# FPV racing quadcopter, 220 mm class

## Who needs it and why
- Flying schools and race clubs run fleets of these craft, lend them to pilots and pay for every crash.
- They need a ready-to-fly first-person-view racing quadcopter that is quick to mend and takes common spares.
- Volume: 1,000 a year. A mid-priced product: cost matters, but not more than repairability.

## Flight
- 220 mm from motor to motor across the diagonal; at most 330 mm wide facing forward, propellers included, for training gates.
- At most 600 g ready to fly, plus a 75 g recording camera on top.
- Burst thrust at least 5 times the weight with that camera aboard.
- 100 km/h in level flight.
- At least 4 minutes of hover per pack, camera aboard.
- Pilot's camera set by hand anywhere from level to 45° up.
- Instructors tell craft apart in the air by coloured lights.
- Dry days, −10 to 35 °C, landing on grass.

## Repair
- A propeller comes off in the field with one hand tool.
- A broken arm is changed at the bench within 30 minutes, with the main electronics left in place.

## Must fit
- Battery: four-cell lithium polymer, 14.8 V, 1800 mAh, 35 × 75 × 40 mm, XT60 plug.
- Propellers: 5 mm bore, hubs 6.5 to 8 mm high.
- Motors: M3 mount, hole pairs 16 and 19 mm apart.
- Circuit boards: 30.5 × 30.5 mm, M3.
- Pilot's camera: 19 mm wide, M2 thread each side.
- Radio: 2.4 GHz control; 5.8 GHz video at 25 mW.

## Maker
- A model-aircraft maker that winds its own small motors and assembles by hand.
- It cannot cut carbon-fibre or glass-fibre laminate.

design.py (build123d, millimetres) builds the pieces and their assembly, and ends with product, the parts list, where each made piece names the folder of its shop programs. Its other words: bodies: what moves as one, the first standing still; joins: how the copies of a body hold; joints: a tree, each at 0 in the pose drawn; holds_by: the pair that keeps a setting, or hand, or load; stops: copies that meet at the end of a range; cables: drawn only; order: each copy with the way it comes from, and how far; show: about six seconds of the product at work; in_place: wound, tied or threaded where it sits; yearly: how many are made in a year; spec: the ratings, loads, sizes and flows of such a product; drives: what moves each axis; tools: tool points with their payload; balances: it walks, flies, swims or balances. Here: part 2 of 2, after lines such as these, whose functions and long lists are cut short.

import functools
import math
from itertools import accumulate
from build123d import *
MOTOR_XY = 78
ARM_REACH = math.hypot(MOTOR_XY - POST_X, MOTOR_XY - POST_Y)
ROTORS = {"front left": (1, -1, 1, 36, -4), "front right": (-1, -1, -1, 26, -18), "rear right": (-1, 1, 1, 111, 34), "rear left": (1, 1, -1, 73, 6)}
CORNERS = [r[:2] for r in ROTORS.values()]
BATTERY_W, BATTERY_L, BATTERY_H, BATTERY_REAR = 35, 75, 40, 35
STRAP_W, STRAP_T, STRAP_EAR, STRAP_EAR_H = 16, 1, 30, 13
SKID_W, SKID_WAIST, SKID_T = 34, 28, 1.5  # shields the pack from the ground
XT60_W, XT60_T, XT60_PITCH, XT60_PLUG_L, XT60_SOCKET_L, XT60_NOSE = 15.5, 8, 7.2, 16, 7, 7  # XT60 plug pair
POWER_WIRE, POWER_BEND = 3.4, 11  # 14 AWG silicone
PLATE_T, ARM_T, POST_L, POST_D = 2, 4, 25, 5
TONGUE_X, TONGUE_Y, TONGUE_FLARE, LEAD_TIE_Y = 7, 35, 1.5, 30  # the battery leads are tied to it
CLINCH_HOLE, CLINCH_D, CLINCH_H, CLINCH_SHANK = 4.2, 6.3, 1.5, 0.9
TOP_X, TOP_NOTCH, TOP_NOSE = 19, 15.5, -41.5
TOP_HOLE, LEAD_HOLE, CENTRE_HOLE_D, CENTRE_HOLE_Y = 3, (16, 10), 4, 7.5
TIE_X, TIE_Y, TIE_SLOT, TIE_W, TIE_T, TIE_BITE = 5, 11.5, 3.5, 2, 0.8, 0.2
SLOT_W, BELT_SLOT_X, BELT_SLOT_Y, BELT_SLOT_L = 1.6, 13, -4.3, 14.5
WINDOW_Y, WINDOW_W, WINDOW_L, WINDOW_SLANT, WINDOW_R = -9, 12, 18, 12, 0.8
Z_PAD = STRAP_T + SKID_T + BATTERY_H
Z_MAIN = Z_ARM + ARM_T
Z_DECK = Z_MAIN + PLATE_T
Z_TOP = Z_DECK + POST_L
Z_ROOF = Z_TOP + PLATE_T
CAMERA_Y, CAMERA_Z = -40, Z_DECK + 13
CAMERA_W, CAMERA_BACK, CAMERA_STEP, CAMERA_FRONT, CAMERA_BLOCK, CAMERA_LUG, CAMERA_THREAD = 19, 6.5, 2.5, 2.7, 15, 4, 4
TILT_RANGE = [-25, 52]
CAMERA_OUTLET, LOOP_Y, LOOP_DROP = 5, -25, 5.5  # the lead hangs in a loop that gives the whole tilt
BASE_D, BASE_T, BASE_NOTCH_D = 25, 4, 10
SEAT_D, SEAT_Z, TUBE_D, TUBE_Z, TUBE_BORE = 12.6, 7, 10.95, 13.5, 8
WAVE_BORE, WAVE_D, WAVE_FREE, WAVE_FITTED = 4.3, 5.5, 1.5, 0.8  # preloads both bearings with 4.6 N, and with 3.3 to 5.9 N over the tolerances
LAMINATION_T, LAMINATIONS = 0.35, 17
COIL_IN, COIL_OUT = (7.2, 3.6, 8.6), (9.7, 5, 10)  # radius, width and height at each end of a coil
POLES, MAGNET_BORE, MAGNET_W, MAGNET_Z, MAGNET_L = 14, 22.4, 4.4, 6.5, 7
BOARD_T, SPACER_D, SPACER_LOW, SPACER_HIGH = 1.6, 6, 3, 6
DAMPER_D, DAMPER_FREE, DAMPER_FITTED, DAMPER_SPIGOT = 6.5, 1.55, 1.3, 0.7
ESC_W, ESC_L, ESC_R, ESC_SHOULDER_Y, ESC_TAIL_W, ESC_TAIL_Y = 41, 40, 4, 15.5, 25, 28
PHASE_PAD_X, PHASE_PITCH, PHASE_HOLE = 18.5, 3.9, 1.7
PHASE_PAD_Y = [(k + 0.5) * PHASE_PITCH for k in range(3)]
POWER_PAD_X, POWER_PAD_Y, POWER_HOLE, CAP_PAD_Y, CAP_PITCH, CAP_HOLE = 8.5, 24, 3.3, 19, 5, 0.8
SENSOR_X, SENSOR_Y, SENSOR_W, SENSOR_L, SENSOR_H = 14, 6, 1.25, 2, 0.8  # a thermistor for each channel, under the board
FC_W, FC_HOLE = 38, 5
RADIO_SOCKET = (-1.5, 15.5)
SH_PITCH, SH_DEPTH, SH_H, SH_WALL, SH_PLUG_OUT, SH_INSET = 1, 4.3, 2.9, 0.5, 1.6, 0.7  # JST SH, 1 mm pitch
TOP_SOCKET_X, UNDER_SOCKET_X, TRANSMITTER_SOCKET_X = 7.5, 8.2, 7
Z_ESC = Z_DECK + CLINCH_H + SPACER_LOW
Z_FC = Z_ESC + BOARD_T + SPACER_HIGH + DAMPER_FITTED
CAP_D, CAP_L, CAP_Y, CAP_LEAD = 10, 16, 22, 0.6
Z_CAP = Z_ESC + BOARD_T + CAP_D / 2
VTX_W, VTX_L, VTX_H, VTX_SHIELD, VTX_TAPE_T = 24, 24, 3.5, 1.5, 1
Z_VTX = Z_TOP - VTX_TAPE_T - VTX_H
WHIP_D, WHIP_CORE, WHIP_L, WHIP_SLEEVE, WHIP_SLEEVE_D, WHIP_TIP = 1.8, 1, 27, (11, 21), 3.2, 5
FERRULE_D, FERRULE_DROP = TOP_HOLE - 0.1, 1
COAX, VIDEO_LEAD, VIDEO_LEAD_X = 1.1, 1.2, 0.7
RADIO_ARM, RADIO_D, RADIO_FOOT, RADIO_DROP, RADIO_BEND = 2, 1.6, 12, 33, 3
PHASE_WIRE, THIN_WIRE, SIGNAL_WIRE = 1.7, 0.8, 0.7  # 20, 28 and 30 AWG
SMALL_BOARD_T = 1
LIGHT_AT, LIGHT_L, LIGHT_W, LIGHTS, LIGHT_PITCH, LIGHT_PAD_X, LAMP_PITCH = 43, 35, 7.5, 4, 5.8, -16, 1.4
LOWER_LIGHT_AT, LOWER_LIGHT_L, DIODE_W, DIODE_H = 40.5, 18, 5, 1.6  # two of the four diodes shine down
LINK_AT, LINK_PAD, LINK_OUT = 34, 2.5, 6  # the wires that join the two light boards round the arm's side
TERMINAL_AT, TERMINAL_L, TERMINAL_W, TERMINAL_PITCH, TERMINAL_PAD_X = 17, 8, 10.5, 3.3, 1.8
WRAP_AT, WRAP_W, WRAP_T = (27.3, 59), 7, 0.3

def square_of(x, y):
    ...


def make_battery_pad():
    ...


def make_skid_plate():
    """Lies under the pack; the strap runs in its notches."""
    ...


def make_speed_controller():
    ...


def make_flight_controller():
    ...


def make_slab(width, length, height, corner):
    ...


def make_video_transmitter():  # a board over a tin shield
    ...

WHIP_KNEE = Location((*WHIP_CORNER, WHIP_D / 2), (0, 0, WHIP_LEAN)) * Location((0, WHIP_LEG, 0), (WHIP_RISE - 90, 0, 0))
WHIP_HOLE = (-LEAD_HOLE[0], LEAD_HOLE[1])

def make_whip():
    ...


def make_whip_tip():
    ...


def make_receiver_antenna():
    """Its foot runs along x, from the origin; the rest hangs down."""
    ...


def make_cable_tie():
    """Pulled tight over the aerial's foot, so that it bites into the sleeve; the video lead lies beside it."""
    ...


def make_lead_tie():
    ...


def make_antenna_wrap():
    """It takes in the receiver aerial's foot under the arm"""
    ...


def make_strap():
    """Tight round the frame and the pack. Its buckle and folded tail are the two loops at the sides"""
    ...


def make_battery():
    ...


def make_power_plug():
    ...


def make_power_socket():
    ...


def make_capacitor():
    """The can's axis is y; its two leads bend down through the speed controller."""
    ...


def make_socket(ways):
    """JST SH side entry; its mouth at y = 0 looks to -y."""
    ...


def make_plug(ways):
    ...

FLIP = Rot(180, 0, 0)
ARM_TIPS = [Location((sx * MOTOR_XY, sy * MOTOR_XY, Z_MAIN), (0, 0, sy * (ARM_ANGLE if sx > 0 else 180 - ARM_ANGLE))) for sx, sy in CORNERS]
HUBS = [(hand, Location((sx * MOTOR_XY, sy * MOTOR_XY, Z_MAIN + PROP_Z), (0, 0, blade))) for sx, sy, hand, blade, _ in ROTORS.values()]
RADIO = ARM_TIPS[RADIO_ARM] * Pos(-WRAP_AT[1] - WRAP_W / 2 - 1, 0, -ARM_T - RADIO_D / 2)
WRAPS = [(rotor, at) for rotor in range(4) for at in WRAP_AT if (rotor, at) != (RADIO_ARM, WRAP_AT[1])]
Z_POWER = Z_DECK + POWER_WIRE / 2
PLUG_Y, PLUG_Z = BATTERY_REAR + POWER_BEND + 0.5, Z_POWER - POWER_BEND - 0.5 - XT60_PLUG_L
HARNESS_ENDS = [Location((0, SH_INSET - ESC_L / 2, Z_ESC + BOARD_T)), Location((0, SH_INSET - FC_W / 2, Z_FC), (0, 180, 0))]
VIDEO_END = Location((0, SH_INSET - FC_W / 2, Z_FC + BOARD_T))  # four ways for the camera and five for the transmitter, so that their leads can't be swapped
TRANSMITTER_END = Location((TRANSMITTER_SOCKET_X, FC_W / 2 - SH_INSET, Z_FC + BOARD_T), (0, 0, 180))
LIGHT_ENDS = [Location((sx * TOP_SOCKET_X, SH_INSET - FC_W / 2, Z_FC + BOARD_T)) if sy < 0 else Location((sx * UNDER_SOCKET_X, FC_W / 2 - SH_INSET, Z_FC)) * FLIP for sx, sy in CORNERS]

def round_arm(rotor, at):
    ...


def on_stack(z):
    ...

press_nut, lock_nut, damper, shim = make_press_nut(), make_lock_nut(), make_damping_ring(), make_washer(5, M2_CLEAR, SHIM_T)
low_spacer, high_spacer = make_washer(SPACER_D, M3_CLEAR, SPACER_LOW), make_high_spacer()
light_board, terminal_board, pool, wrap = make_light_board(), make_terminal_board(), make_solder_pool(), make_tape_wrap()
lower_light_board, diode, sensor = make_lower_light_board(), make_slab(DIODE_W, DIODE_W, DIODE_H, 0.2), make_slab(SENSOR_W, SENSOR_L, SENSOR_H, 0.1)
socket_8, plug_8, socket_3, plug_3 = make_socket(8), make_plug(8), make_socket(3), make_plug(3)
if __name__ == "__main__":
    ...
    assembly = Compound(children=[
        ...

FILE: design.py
        *[tip * Pos(-TERMINAL_AT, k * TERMINAL_PITCH, SMALL_BOARD_T) * pool for tip in ARM_TIPS for k in (-1, 0, 1)],  # Solder pool
        *[tip * Pos(-LIGHT_AT, 0, PHASE_WIRE) * light_board for tip in ARM_TIPS],  # Light board
        *[tip * Pos(side * LIGHT_PITCH / 2 - LIGHT_AT, 0, PHASE_WIRE + SMALL_BOARD_T) * diode for tip in ARM_TIPS for side in (1, -1)],  # Upper light
        *[tip * Pos(-LOWER_LIGHT_AT, 0, -ARM_T - SMALL_BOARD_T) * lower_light_board for tip in ARM_TIPS],  # Lower light board
        *[tip * Pos(side * LIGHT_PITCH / 2 - LIGHT_AT, 0, -ARM_T - SMALL_BOARD_T - DIODE_H) * diode for tip in ARM_TIPS for side in (1, -1)],  # Lower light
        *[round_arm(rotor, at) * wrap for rotor, at in WRAPS],  # Tape wrap
        RADIO * make_receiver_antenna(),  # Receiver antenna-1
        round_arm(RADIO_ARM, WRAP_AT[1]) * make_antenna_wrap(),  # Antenna wrap-1
        *[place * low_spacer for place in on_stack(Z_DECK + CLINCH_H)],  # Low spacer
        Pos(0, 0, Z_ESC) * make_speed_controller(),  # Speed controller-1
        *[Pos(x, y, Z_ESC - SENSOR_H) * sensor for x, y in square_of(SENSOR_X, SENSOR_Y)],  # Temperature sensor
        Pos(0, CAP_Y, Z_CAP) * make_capacitor(),  # Capacitor-1
        *[place * high_spacer for place in on_stack(Z_ESC + BOARD_T)],  # High spacer
        *[place * turn * damper for z, turn in ((Z_FC, FLIP), (Z_FC + BOARD_T, Location())) for place in on_stack(z)],  # Damping ring
        Pos(0, 0, Z_FC) * make_flight_controller(),  # Flight controller-1
        *[place * lock_nut for place in on_stack(Z_FC + BOARD_T + DAMPER_FITTED)],  # Stack nut
        *[place * socket_8 for place in HARNESS_ENDS],  # Harness socket
        *[place * plug_8 for place in HARNESS_ENDS],  # Harness plug
        VIDEO_END * make_socket(4),  # Video socket-1
        VIDEO_END * make_plug(4),  # Video plug-1
        TRANSMITTER_END * make_socket(5),  # Transmitter socket-1
        TRANSMITTER_END * make_plug(5),  # Transmitter plug-1
        *[place * socket_3 for place in LIGHT_ENDS],  # Light socket
        *[place * plug_3 for place in LIGHT_ENDS],  # Light plug
        Pos(0, WINDOW_Y, Z_TOP - VTX_TAPE_T) * make_slab(VTX_W, VTX_L, VTX_TAPE_T, 1),  # Foam tape-1
        Pos(0, WINDOW_Y, Z_VTX) * make_video_transmitter(),  # Video transmitter-1
        Pos(0, 0, Z_ROOF) * make_whip(),  # Antenna-1
        Pos(0, 0, Z_ROOF) * WHIP_KNEE * Pos(0, 0, WHIP_SLEEVE[1]) * make_whip_tip(),  # Antenna tip-1
        Pos(0, TIE_Y, Z_TOP) * make_cable_tie(),  # Cable tie-1
        Pos(0, LEAD_TIE_Y, Z_MAIN) * make_lead_tie(),  # Lead tie-1
        Pos(0, 0, Z_PAD) * make_battery_pad(),  # Battery pad-1
        Pos(0, BATTERY_REAR - BATTERY_L / 2, STRAP_T + SKID_T) * make_battery(),  # Battery-1
        Pos(0, 0, STRAP_T) * make_skid_plate(),  # Skid plate-1
        Location() * make_strap(),  # Battery strap-1
        Pos(0, PLUG_Y, PLUG_Z) * make_power_socket(),  # Battery socket-1
        Pos(0, PLUG_Y, PLUG_Z) * make_power_plug(),  # Power plug-1
    ])


def names(piece, per_rotor, rotor):
    """The copies of a piece that belong to one rotor (0 to 3)."""
    return [f"{piece}-{rotor * per_rotor + k + 1}" for k in range(per_rotor)]


def every(piece, count, first=1):
    return [f"{piece}-{k}" for k in range(first, first + count)]


def propeller_of(rotor):
    return f"Propeller {'CCW' if HUBS[rotor][0] > 0 else 'CW'}-{rotor // 2 + 1}"


def turning(rotor):
    one_each = ["Shaft", "Wave spring", "Rotor bell", "Flux ring", "Balancing putty", "Shaft retainer", "Shaft screw", "Cone washer", "Propeller screw"]
    return [f"{piece}-{rotor + 1}" for piece in one_each] + names("Magnet", POLES, rotor) + names("Bearing inner ring", 2, rotor) + [propeller_of(rotor)]


def motor_joins(rotor):
    n, sheets = rotor + 1, names("Stator lamination", LAMINATIONS, rotor)
    return [*[[ring, f"Motor base-{n}", "glue"] for ring in names("Bearing outer ring", 2, rotor)],
            *[[ring, f"Shaft-{n}", "press"] for ring in names("Bearing inner ring", 2, rotor)],  # a push fit: the rotor draws out once its screw is off
            [sheets[0], f"Motor base-{n}", "glue"], *[[a, b, "glue"] for a, b in zip(sheets[1:], sheets)],
            [f"Stator insulation-{n}", sheets[-1], "glue"], [f"Stator winding-{n}", f"Stator insulation-{n}", "glue"],  # the coat is fused on, and the coils are varnished to it
            [f"Shaft-{n}", f"Rotor bell-{n}", "press"], [f"Flux ring-{n}", f"Rotor bell-{n}", "glue"], [f"Balancing putty-{n}", f"Rotor bell-{n}", "glue"],
            *[[magnet, f"Flux ring-{n}", "glue"] for magnet in names("Magnet", POLES, rotor)],
            [f"Shaft screw-{n}", f"Shaft-{n}", "glue"],  # medium thread locker, which a key undoes
            [f"Terminal board-{n}", f"Arm-{n}", "glue"],  # on insulating double-sided tape
            *[[pool, f"Terminal board-{n}", "solder"] for pool in names("Solder pool", 3, rotor)]]


def put(copies, way=None, travel=30):
    step = {"put": [copies] if isinstance(copies, str) else copies}
    return {**step, "from": way, "travel": travel} if way else step


ABOVE, BELOW, LEFT, RIGHT, FRONT, REAR = [0, 0, 1], [0, 0, -1], [1, 0, 0], [-1, 0, 0], [0, -1, 0], [0, 1, 0]


def motor_steps(rotor):
    n, sheets = rotor + 1, names("Stator lamination", LAMINATIONS, rotor)
    lower, upper = zip(names("Bearing outer ring", 2, rotor), names("Bearing inner ring", 2, rotor))
    return [{"group": f"stator {n}", "steps": [put(sheets[0]), *[put(sheet, ABOVE, 3) for sheet in sheets[1:]],
                                               {"put": [f"Stator insulation-{n}"], "in_place": "poured"}, {"put": [f"Stator winding-{n}"], "in_place": "wound"}]},
            {"group": f"rotor {n}", "steps": [put(f"Rotor bell-{n}"), put(f"Shaft-{n}", BELOW, 20), put(f"Flux ring-{n}", BELOW, 20), put(names("Magnet", POLES, rotor), BELOW, 15),
                                              put(f"Balancing putty-{n}", BELOW, 15),  # the rotor is spun on a balancer, and trimmed to 0.05 g mm
                                              put(f"Wave spring-{n}", BELOW, 16), put(list(upper), BELOW, 16)]},  # a sleeve pushes on the inner ring, and the shaft's top stands on the anvil
            # The rotor comes down on a guide pin, against its magnets' pull. A hollow anvil backs the lower inner ring, and the upper bearing slips into its seat: no force passes the balls
            {"group": f"motor {n}", "steps": [put(f"Motor base-{n}"), put(list(lower), BELOW, 8), put(f"@stator {n}", ABOVE, 12),
                                              put(f"@rotor {n}", ABOVE, 20), put(f"Shaft retainer-{n}", BELOW, 5), put(f"Shaft screw-{n}", BELOW, 8)]},
            put(f"@motor {n}", ABOVE, 40), put(names("Motor screw", 4, rotor), BELOW, 12)]


def light_steps(rotor):
    n = rotor + 1
    return [{"group": f"upper lights {n}", "steps": [put(f"Light board-{n}"), put(names("Upper light", 2, rotor), ABOVE, 5)]}, put(f"@upper lights {n}", ABOVE),
            {"group": f"lower lights {n}", "steps": [put(f"Lower light board-{n}"), put(names("Lower light", 2, rotor), BELOW, 5)]}, put(f"@lower lights {n}", BELOW, 10)]


def cable(d, colour, corners, bend, moving_end=()):
    """A lead along straight runs between corners, each rounded to the bend radius; it may hang on freely to a moving end."""
    corners = [Vector(p) for p in corners]
    ways = [(b - a).normalized() for a, b in zip(corners, corners[1:])]
    points = [(corners[0], ways[0])]
    for corner, before, after in zip(corners[1:], ways, ways[1:]):
        back = bend * math.tan(math.radians(before.get_angle(after)) / 2)
        points += [(corner - before * back, before), (corner + after * back, after)]
    points.append((corners[-1], ways[-1]))
    points = [p for p, q in zip(points, points[1:]) if (p[0] - q[0]).length > 0.3] + points[-1:]
    return {"d": d, "finish": f"{colour} rubber", "through": [*[["frame", [round(v, 2) for v in p], [round(v, 3) for v in way]] for p, way in points], *moving_end]}


def arm_cables(rotor):
    (sx, sy), leads = CORNERS[rotor], []
    on_arm = lambda distance, across, z: (ARM_TIPS[rotor] * Pos(-distance, sx * sy * across, z)).position
    on_deck = lambda x, y, z: (sx * x, sy * y, z)
    lying, on_esc, on_terminal = PHASE_WIRE / 2, Z_ESC + BOARD_T + PHASE_WIRE / 2, SMALL_BOARD_T + PHASE_WIRE / 2
    for k, colour in zip((-1, 0, 1), ("orange", "yellow", "green")[::sx * sy]):
        pad_y, lane, across = PHASE_PAD_Y[1 - k], 9.3 - 1.8 * k, 1.8 * k
        leads.append(cable(PHASE_WIRE, "black", [
            on_deck(PHASE_PAD_X, pad_y, on_esc), on_deck(lane, pad_y, on_esc + 1.8), on_deck(lane, 19.5 + 0.9 * k, on_esc + 1.8), on_arm(ARM_REACH - 3, 6 + across, 8.5),
            on_arm(ARM_REACH - 15, across, lying), on_arm(WRAP_AT[0] - 2.5, across, lying), on_arm(TERMINAL_AT + 4.5, TERMINAL_PITCH * k, on_terminal),
            on_arm(TERMINAL_AT + TERMINAL_PAD_X, TERMINAL_PITCH * k, on_terminal)], 5.4))
        leads.append(cable(PHASE_WIRE - 0.3, "black", [
            on_arm(TERMINAL_AT - TERMINAL_PAD_X, TERMINAL_PITCH * k, on_terminal), on_arm(BASE_D / 2 - 1.5, across, on_terminal), on_arm(COIL_IN[0] + 1.7, across, SEAT_Z - 1.8)], 4.4))
        on_light = PHASE_WIRE + SMALL_BOARD_T + THIN_WIRE / 2
        from_plug = lambda out, lift: (LIGHT_ENDS[rotor] * Pos(sx * sy * k * SH_PITCH, -SH_PLUG_OUT - out, SH_H / 2 + lift)).position  # orange, 5 V, is pin 1 of every plug
        leads.append(cable(THIN_WIRE, colour, [
            from_plug(0, 0), from_plug(3.5 + 0.7 * k, 1.2 * k * (sy > 0)), on_arm(ARM_REACH - 3.5, 5 + 1.1 * k, 11),
            on_arm(ARM_REACH - 14, LAMP_PITCH * k, on_light), on_arm(LIGHT_AT - LIGHT_PAD_X, LAMP_PITCH * k, on_light)], 2.8))
        over, beneath = PHASE_WIRE + SMALL_BOARD_T + SIGNAL_WIRE / 2, -ARM_T - SMALL_BOARD_T - SIGNAL_WIRE / 2
        leads.append(cable(SIGNAL_WIRE, colour, [
            on_arm(LINK_AT + LAMP_PITCH * k, LINK_PAD, over), on_arm(LINK_AT + LAMP_PITCH * k, LINK_OUT, over),
            on_arm(LINK_AT + LAMP_PITCH * k, LINK_OUT, beneath), on_arm(LINK_AT + LAMP_PITCH * k, LINK_PAD, beneath)], 2.2))
    return leads


def body_cables():
    leads = []
    for side, colour in ((1, "red"), (-1, "black")):
        x, low = side * XT60_PITCH / 2, PLUG_Z - XT60_SOCKET_L - POWER_BEND - 0.5
        leads.append(cable(POWER_WIRE, colour, [(x, BATTERY_REAR, low), (x, PLUG_Y, low), (x, PLUG_Y, PLUG_Z - XT60_SOCKET_L)], POWER_BEND))
        leads.append(cable(POWER_WIRE, colour, [(x, PLUG_Y, PLUG_Z + XT60_PLUG_L), (x, PLUG_Y, Z_POWER), (side * (TONGUE_X - POWER_WIRE / 2 - 0.4), ESC_TAIL_Y, Z_POWER),
                                                (side * POWER_PAD_X, POWER_PAD_Y, Z_ESC - POWER_WIRE / 2)], POWER_BEND))
    esc_z, under_z, over_z = Z_ESC + BOARD_T + SH_H / 2, Z_FC - SH_H / 2, Z_FC + BOARD_T + SH_H / 2
    esc_mouth, fc_mouth = ESC_L / 2 - SH_INSET + SH_PLUG_OUT, FC_W / 2 - SH_INSET + SH_PLUG_OUT
    for k, colour in enumerate(["red", "black", "white", "white", "white", "white", "yellow", "black"]):
        x, turn = (k - 3.5) * SH_PITCH, -esc_mouth - 3
        leads.append(cable(SIGNAL_WIRE, colour, [(x, -esc_mouth, esc_z), (x, turn, esc_z), (x, turn, under_z), (x, -fc_mouth, under_z)], (under_z - esc_z) / 2))
    for k, colour in enumerate(["red", "black", "yellow", "green"]):
        x = (k - 1.5) * SH_PITCH
        slack = [(x, -fc_mouth, over_z), (x, LOOP_Y, over_z), (x, LOOP_Y, CAMERA_Z - LOOP_DROP), (x, LOOP_Y - 3.7, CAMERA_Z - LOOP_DROP + 1.5)]
        leads.append(cable(SIGNAL_WIRE, colour, slack, 2.2, [["camera", [x, CAMERA_Y + CAMERA_BACK, CAMERA_Z + CAMERA_OUTLET], [0, -0.6, 0.8]]]))
    # The transmitter's five cores share a yellow sleeve. It rises through the centre hole with bare crimp contacts, and is gripped by the tie;
    # the contacts then go into their plug, which is plugged in once the top plate is on
    x, vtx_y, vtx_z, roof_z = VIDEO_LEAD_X, WINDOW_Y + VTX_L / 2 - 2, Z_VTX + VTX_SHIELD - VIDEO_LEAD / 2, Z_ROOF + WHIP_D / 2
    leads.append(cable(VIDEO_LEAD, "yellow", [(x, vtx_y, vtx_z), (x, CENTRE_HOLE_Y - 1.4, vtx_z), (x, CENTRE_HOLE_Y - 0.3, roof_z), (x, TOP_NOTCH + 4, roof_z),
                                              (TRANSMITTER_SOCKET_X, fc_mouth + 7, over_z), (TRANSMITTER_SOCKET_X, fc_mouth, over_z)], 3.8))
    ferrule = Z_TOP - FERRULE_DROP
    leads.append(cable(COAX, "black", [(1 - VTX_W / 2, vtx_y, Z_VTX + VTX_SHIELD + COAX / 2), (*WHIP_HOLE, ferrule - 5.3), (*WHIP_HOLE, ferrule)], 3.5))
    socket_z, by_foot = Z_FC + BOARD_T + 1.3 + COAX / 2, lambda back, across, z: (RADIO * Pos(-back, across, z)).position
    leads.append(cable(COAX, "black", [(*RADIO_SOCKET, socket_z), (-7, 22.5, socket_z), (-11, 33, Z_DECK), by_foot(9, -7, 0), by_foot(4, 0, 0), by_foot(0, 0, 0)], 3.5))
    return leads


def made(folder, material, finish, **more):
    return {"folder": folder, "material": material, "finish": finish, **more}


def bought(name, material, finish, grams, **more):
    return {"bought": name, "material": material, "finish": finish, "grams": grams, **more}


def tapped(d, pitch, start, end):
    return {"male": False, "d": d, "pitch": pitch, "from": start, "to": end}


FRAME, BLACK, RED, STEEL = "aluminium 7075-T6", "#38393c anodised aluminium", "#d23a2e anodised aluminium", "blackened steel"
CAMERA_NAME = "micro FPV camera 19 mm, 5 V 0.5 W, with voltage overlay"
BATTERY_NAME = "lithium polymer battery 4S 14.8 V 1800 mAh 75C with XT60 lead"
ANTENNA_NAME = "5.8 GHz sleeve dipole antenna on formable semi-rigid coax, with U.FL lead"
product = {
    "name": "220 mm FPV racing quadcopter",
    "yearly": 1000,
    "pieces": {
        "Lower plate": made("lower_plate", FRAME, BLACK),
        "Arm": made("arm", FRAME, BLACK),
        "Main plate": made("main_plate", FRAME, BLACK),
        "Top plate": made("top_plate", "phenolic laminate", "#5c5e63 plastic"),
        "Cheek": made("cheek", FRAME, BLACK),
        "Post": made("post", "aluminium 6061-T6", "#b01e2c anodised aluminium"),
        "Cross post": made("cross_post", "aluminium 6061-T6", "#b01e2c anodised aluminium"),
        "Motor base": made("motor_base", "aluminium 7075-T6", RED),
        "Stator lamination": made("lamination", "electrical steel M270-35A", "steel"),
        "Shaft": made("shaft", "stainless steel 420", "stainless steel"),
        "Rotor bell": made("bell", "aluminium 7075-T6", RED),
        "Flux ring": made("flux_ring", "mild steel S235", STEEL),
        "Shaft retainer": made("retainer", "brass C360", "brass"),
        "Propeller CCW": made("propeller_ccw", "PA6-GF30", "#ee5c92 plastic"),
        "Propeller CW": made("propeller_cw", "PA6-GF30", "#ee5c92 plastic"),
        "Cone washer": made("cone_washer", "aluminium 6061-T6", "#5f646b anodised aluminium"),
        "High spacer": made("high_spacer", "aluminium 6061-T6", BLACK),
        "Speed controller": made("speed_controller", "FR4", "black plastic"),
        "Flight controller": made("flight_controller", "FR4", "black plastic"),
        "Light board": made("light_board", "FR4", "white plastic"),
        "Lower light board": made("lower_light_board", "FR4", "white plastic"),
        "Terminal board": made("terminal_board", "FR4", "black plastic"),
        "Battery pad": made("battery_pad", "rubber EPDM", "black rubber"),
        "Skid plate": made("skid_plate", FRAME, BLACK),
        "Press nut": {"bought": "CLINCH M3"},
        "Stack screw": {"bought": "ISO7380 M3x30", "finish": STEEL},
        "Arm screw": {"bought": "ISO7380 M3x14", "finish": STEEL},
        "Top screw": {"bought": "ISO7380 M3x8", "finish": STEEL},
        "Motor screw": {"bought": "ISO7380 M3x8", "finish": STEEL},
        "Propeller screw": bought("self-locking cap screw M3 x 10 with nylon patch", "steel", STEEL, 0.9, threads=[{**tapped(3, 0.5, [0, 0, 0], [0, 0, -10]), "male": True}]),
        "Shaft screw": {"bought": "ISO4762 M2x5", "finish": STEEL},
        "Cheek screw": {"bought": "ISO7045 M2x6", "finish": STEEL},
        "Pivot screw": {"bought": "ISO7045 M2x5"},
        "Stack nut": bought("flanged nylon-insert nut M3", "steel", "zinc steel", 0.5, threads=[tapped(3, 0.5, [0, 0, 0], [0, 0, 4.5])]),
        "Damping ring": bought("silicone damping bush 4 x 5 x 6.5, 40 Shore A", "silicone", "black rubber", 0.04),
        "Bearing outer ring": {"bought": "BEARING 684"},
        "Bearing inner ring": {"bought": "BEARING 684"},
        "Wave spring": bought(f"crest-to-crest wave spring {WAVE_BORE} x {WAVE_D}, free length {WAVE_FREE}, 6.6 N/mm", "stainless spring steel 301", "stainless steel", 0.03),
        "Balancing putty": bought("epoxy balancing putty", "epoxy resin", "#3a6fc4 plastic", 0.01),
        "Stator insulation": bought("insulating epoxy coating resin, class H", "epoxy resin", "#2f7d4f plastic", 0.2),
        "Stator winding": bought("enamelled copper wire 4 x 0.25 mm, 12 coils in delta for 2300 rpm/V, 14.8 V 30 A", "copper", "copper", 4.5),
        "Magnet": bought("neodymium arc magnet N48SH 7 x 4.4 x 1.7", "neodymium", "chrome", 0.39),
        "Friction washer": bought("nylon washer 2.2 x 5 x 0.5", "PA6", "white plastic", 0.01),
        "Low spacer": bought("aluminium spacer 3.2 x 6 x 3", "aluminium", BLACK, 0.16),
        "Camera": bought(CAMERA_NAME, "ABS", "#8b8d90 plastic", 3.5, threads=[tapped(2, 0.4, [side * CAMERA_W / 2, 0, 0], [side * (CAMERA_W / 2 - CAMERA_THREAD), 0, 0]) for side in (1, -1)]),
        "Lens": bought(CAMERA_NAME, "ABS", "#303134 plastic", 1.8),
        "Lens glass": bought(CAMERA_NAME, "glass", "#101828 plastic", 0.2),
        "Video transmitter": bought("video transmitter module 5.8 GHz 25 mW, 5 V 1 W", "FR4", "zinc steel", 4),
        "Foam tape": bought("double-sided foam tape 24 x 24 x 1", "foam", "#a89c8a plastic", 0.2),
        "Antenna": bought(ANTENNA_NAME, "PVC", "#2a2a2d plastic", 1),
        "Antenna tip": bought(ANTENNA_NAME, "copper", "zinc steel", 0.04),
        "Receiver antenna": bought("2.4 GHz receiver antenna in a sleeve, with U.FL lead", "PVC", "#2a2a2d plastic", 0.5),
        "Cable tie": bought("cable tie 2 x 100", "PA6", "black plastic", 0.1, flexible=True),
        "Lead tie": bought("cable tie 2 x 100", "PA6", "black plastic", 0.1, flexible=True),
        "Solder pool": bought("solder Sn96.5 Ag3 Cu0.5", "tin", "chrome", 0.12),
        "Tape wrap": bought("self-adhesive PVC tape 7 mm", "PVC", "#2a2a2d plastic", 0.08, flexible=True),
        "Antenna wrap": bought("self-adhesive PVC tape 7 mm", "PVC", "#2a2a2d plastic", 0.08, flexible=True),
        "Capacitor": bought("low-ESR electrolytic capacitor 470 uF 35 V, 10 x 16", "aluminium", "#2a2a2d plastic", 2),
        "Temperature sensor": bought("chip thermistor NTC 10 kohm, 2 x 1.25 x 0.8", "glass", "black plastic", 0.01),
        "Upper light": bought("addressable RGB diode 5 V, 5 x 5 x 1.6", "epoxy resin", "white plastic", 0.08),
        "Lower light": bought("addressable RGB diode 5 V, 5 x 5 x 1.6", "epoxy resin", "white plastic", 0.08),
        "Harness socket": bought("JST SH socket SM08B-SRSS-TB", "PA6", "white plastic", 0.2),
        "Harness plug": bought("JST SH plug SHR-08V", "PA6", "white plastic", 0.1),
        "Video socket": bought("JST SH socket SM04B-SRSS-TB", "PA6", "white plastic", 0.1),
        "Video plug": bought("JST SH plug SHR-04V", "PA6", "white plastic", 0.05),
        "Transmitter socket": bought("JST SH socket SM05B-SRSS-TB", "PA6", "white plastic", 0.13),
        "Transmitter plug": bought("JST SH plug SHR-05V", "PA6", "white plastic", 0.06),
        "Light socket": bought("JST SH socket SM03B-SRSS-TB", "PA6", "white plastic", 0.09),
        "Light plug": bought("JST SH plug SHR-03V", "PA6", "white plastic", 0.04),
        "Battery": bought(BATTERY_NAME, "PVC", "#1c1c1f plastic", 190),
        "Battery socket": bought(BATTERY_NAME, "PA6", "yellow plastic", 3.5),
        "Power plug": bought("XT60 plug 60 A in a black sleeve", "PA6", "#2a2a2d plastic", 3.5),
        "Battery strap": bought("hook-and-loop battery strap 16 x 250", "fabric", "#1e1e1f plastic", 4),
    },
    "bodies": {"frame": ["Lower plate-1"], **{f"{name} rotor": turning(k) for k, name in enumerate(ROTORS)}, "camera": ["Camera-1", "Lens-1", "Lens glass-1", *every("Pivot screw", 2)]},
    "joins": [
        *[join for k in range(4) for join in motor_joins(k)],
        *[[nut, "Main plate-1", "press"] for nut in every("Press nut", 4)],  # self-clinching
        ["Capacitor-1", "Speed controller-1", "solder"],  # its can is also bedded in silicone
        ["Harness socket-1", "Speed controller-1", "solder"],
        *[[sensor, "Speed controller-1", "solder"] for sensor in every("Temperature sensor", 4)],
        *[[light, f"Light board-{k + 1}", "solder"] for k in range(4) for light in names("Upper light", 2, k)],
        *[[light, f"Lower light board-{k + 1}", "solder"] for k in range(4) for light in names("Lower light", 2, k)],
        *[[f"Lower light board-{k + 1}", f"Arm-{k + 1}", "glue"] for k in range(4)],  # on insulating double-sided tape
        *[[socket, "Flight controller-1", "solder"] for socket in ["Harness socket-2", "Video socket-1", "Transmitter socket-1", *every("Light socket", 4)]],
        *[[plug, socket, "press"] for kind, count in (("Harness", 2), ("Video", 1), ("Transmitter", 1), ("Light", 4))
          for plug, socket in zip(every(f"{kind} plug", count), every(f"{kind} socket", count))],  # friction locks that a finger pulls
        *[[f"Tape wrap-{n}", f"{held}-{rotor + 1}", "glue"] for n, (rotor, _) in enumerate(WRAPS, 1) for held in ("Arm", "Light board")],
        *[["Antenna wrap-1", held, "glue"] for held in (f"Arm-{RADIO_ARM + 1}", f"Light board-{RADIO_ARM + 1}", "Receiver antenna-1")],
        ["Foam tape-1", "Top plate-1", "glue"], ["Video transmitter-1", "Foam tape-1", "glue"],
        ["Antenna-1", "Top plate-1", "glue"], ["Cable tie-1", "Top plate-1", "tie"], ["Cable tie-1", "Antenna-1", "tie"], ["Lead tie-1", "Main plate-1", "tie"],
        ["Antenna tip-1", "Antenna-1", "crimp"],  # the tip is the bared core of the whip itself
        ["Battery pad-1", "Lower plate-1", "glue"],
        ["Battery strap-1", "Main plate-1", "tie"], ["Battery strap-1", "Battery-1", "tie"],  # pulled through its buckle and closed by hook and loop
        ["Skid plate-1", "Battery strap-1", "glue"],  # so that it stays with the strap when the pack is changed
        ["Power plug-1", "Battery socket-1", "press"],  # sprung contacts that a hand parts; the pair hangs on its leads
    ],
    "joints": [
        *[{"name": f"{name} propeller", "type": "hinge", "on": "frame", "moves": f"{name} rotor", "at": [sx * MOTOR_XY, sy * MOTOR_XY, Z_MAIN + SEAT_Z], "axis": [0, 0, hand]}
          for name, (sx, sy, hand, _, _) in ROTORS.items()],
        # Set with both pivot screws slack; tightened to 0.08 N m they hold it with over 0.1 N m, twenty times what flight asks
        {"name": "camera tilt", "type": "hinge", "on": "frame", "moves": "camera", "at": [0, CAMERA_Y, CAMERA_Z], "axis": [-1, 0, 0], "range": TILT_RANGE, "holds_by": ["Pivot screw-1", "Cheek-1"]},
    ],
    "stops": [{"joint": "camera tilt", "at": TILT_RANGE[0], "between": ["Lens-1", "Cross post-1"]}, {"joint": "camera tilt", "at": TILT_RANGE[1], "between": ["Lens-1", "Top plate-1"]}],
    # Direct drive at 4.15 mN m per ampere. A rotor hovers at 6,700 rpm and 3.8 A; standing, it gives 7 N at the rated 20 A, and 10.5 N at 19,000 rpm and 30 A.
    # There its channel's current limit holds it, whatever the throttle; it reaches 25,000 rpm only in fast flight, when the blades are unloaded.
    # Its screw, at 0.5 N m above the running torque of its locking patch, clamps the hub on the bell, where friction holds the peak in frost too.
    "drives": [{"joint": f"{name} propeller", "by": [f"Stator winding-{k + 1}", f"Flux ring-{k + 1}"], "rated": 0.083, "peak": 0.12, "speed": 150000, "brake": False} for k, name in enumerate(ROTORS)],
    "tools": [{"on": "Top plate-1", "at": [0, BELT_SLOT_Y, Z_ROOF], "payload_kg": 0.075}],
    "balances": True,
    # Rails
    #   14.8 V, 16 A in a hover: battery, XT60 pair, two 14 AWG leads, speed controller. Pulling the plug isolates the craft.
    #   The four channel limits cap it at 120 A, of the pack's 135 A; after 3 s the flight controller brings it down to the plug's lasting 60 A.
    #   A racing pack has neither fuse nor protection circuit. It is charged off the craft, and the flight controller warns when it runs low.
    #   14.8 V, 0.7 A: speed controller, 1.5 A fuse, harness, flight controller; it also reaches the camera's voltage overlay.
    #   5 V, 0.45 A: a step-down converter on the flight controller, for its own regulator, camera and video transmitter.
    #   The service socket also feeds this rail; a diode ahead of the converter keeps it from the lights and the motors.
    #   5 V, 1.4 A: a second converter, 2 A and proof against a short, for the lights alone.
    #   3.3 V, 0.15 A: a regulator on each main board, for processors, current amplifiers, inertial sensor and radio.
    # Loads
    #   Each motor, 20 A and 30 A peak: six transistors, a gate driver and a shunt, three 20 AWG leads, terminal board, three winding tails.
    #   There are no brakes or encoders: each channel's processor reads the idle phase, and brakes through the transistors.
    #   It also reads its thermistor and reports back along its throttle line; the flight controller cuts all four channels back together.
    #   Throttle lines and current signal: the eight-way harness. The radio's stop switch, or a lost link, zeroes all four lines.
    #   Each arm's four lights, 0.35 A: three leads and a plug on the flight controller, and three wires on to the lower board.
    #   Camera, 0.1 A: a four-way lead. Video transmitter, 0.2 A: a five-way lead. Transmitter and receiver each have an aerial and a coaxial lead of their own.
    "cables": [*[lead for k in range(4) for lead in arm_cables(k)], *body_cables()],
    # Screws into posts and motors take medium thread locker. The battery's leads are soldered before the capacitor goes in, the phase leads after it;
    # the light boards come with their leads and plugs.
    "order": [
        put("Lower plate-1"), *[put(arm, ABOVE, 10) for arm in every("Arm", 4)],
        {"group": "deck", "steps": [put("Main plate-1"), put(every("Press nut", 4), ABOVE, 5)]}, put("@deck", ABOVE, 10),
        put(every("Stack screw", 4), BELOW, 35), put(every("Post", 4), ABOVE, 30), put(every("Arm screw", 4), BELOW, 18),
        put(every("Terminal board", 4), ABOVE, 40), put(every("Solder pool", 12), ABOVE, 40),  # the solder is melted on
        *[step for k in range(4) for step in motor_steps(k)],
        put(every("Low spacer", 4), ABOVE),
        {"group": "power stage", "steps": [put("Speed controller-1"), put(every("Temperature sensor", 4), BELOW, 5), put("Harness socket-1", ABOVE, 10)]}, put("@power stage", ABOVE),
        put("Power plug-1", REAR, 15), {"put": ["Lead tie-1"], "in_place": "tied"}, put("Capacitor-1", ABOVE, 15),
        *[step for k in range(4) for step in light_steps(k)],
        put("Receiver antenna-1", BELOW, 10), {"put": [*every("Tape wrap", len(WRAPS)), "Antenna wrap-1"], "in_place": "wound"},
        put(every("High spacer", 4), ABOVE),
        {"group": "control stage", "steps": [put("Flight controller-1"), put(["Harness socket-2", *every("Light socket", 2, 3)], BELOW, 5),
                                             put(["Video socket-1", "Transmitter socket-1", *every("Light socket", 2)], ABOVE, 5),
                                             put(every("Damping ring", 4), BELOW, 5), put(every("Damping ring", 4, 5), ABOVE, 5)]},
        put("@control stage", ABOVE), put(every("Stack nut", 4), ABOVE),
        put([*every("Harness plug", 2), "Video plug-1", *every("Light plug", 2)], FRONT, 25), put(every("Light plug", 2, 3), REAR, 25),
        {"group": "nose", "steps": [
            put("Cheek-2"), put(every("Cross post", 2), LEFT), put(every("Cheek screw", 2, 3), RIGHT, 10), put("Friction washer-2", LEFT),
            put(["Camera-1", "Lens-1", "Lens glass-1"], LEFT), put("Pivot screw-2", RIGHT, 10), put("Friction washer-1", LEFT, 10), put("Cheek-1", LEFT, 10),
            put([*every("Cheek screw", 2), "Pivot screw-1"], LEFT, 10)]},
        put("@nose", ABOVE, 40),
        {"group": "roof", "steps": [put("Top plate-1"), put("Foam tape-1", BELOW, 5), put("Video transmitter-1", BELOW, 8), put(["Antenna-1", "Antenna tip-1"], ABOVE, 8),
                                    {"put": ["Cable tie-1"], "in_place": "tied"}]},
        put("@roof", ABOVE, 20), put(every("Top screw", 4), ABOVE, 15), put("Transmitter plug-1", REAR, 25),
        put("Battery pad-1", BELOW, 10), put(["Battery-1", "Battery socket-1"], BELOW, 45), put("Skid plate-1", BELOW, 10), {"put": ["Battery strap-1"], "in_place": "threaded"},
        put([propeller_of(k) for k in range(4)], ABOVE, 20), put(every("Cone washer", 4), ABOVE, 10), put(every("Propeller screw", 4), ABOVE, 15),
    ],
    "show": [
        {"move": {"camera tilt": 40}, "seconds": 1},
        {"light": True, "move": {f"{name} propeller": 360 for name in ROTORS}, "seconds": 1.5},
        {"move": {f"{name} propeller": 2520 for name in ROTORS}, "seconds": 3, "steady": True},
        {"move": {"camera tilt": 0, **{f"{name} propeller": 2880 for name in ROTORS}}, "seconds": 1},
    ],
    "spec": {"grams": 540, "volts": 14.8, "loads": [{"on": f"Shaft-{k + 1}", "newtons": 11, "way": ABOVE} for k in range(4)]},
}
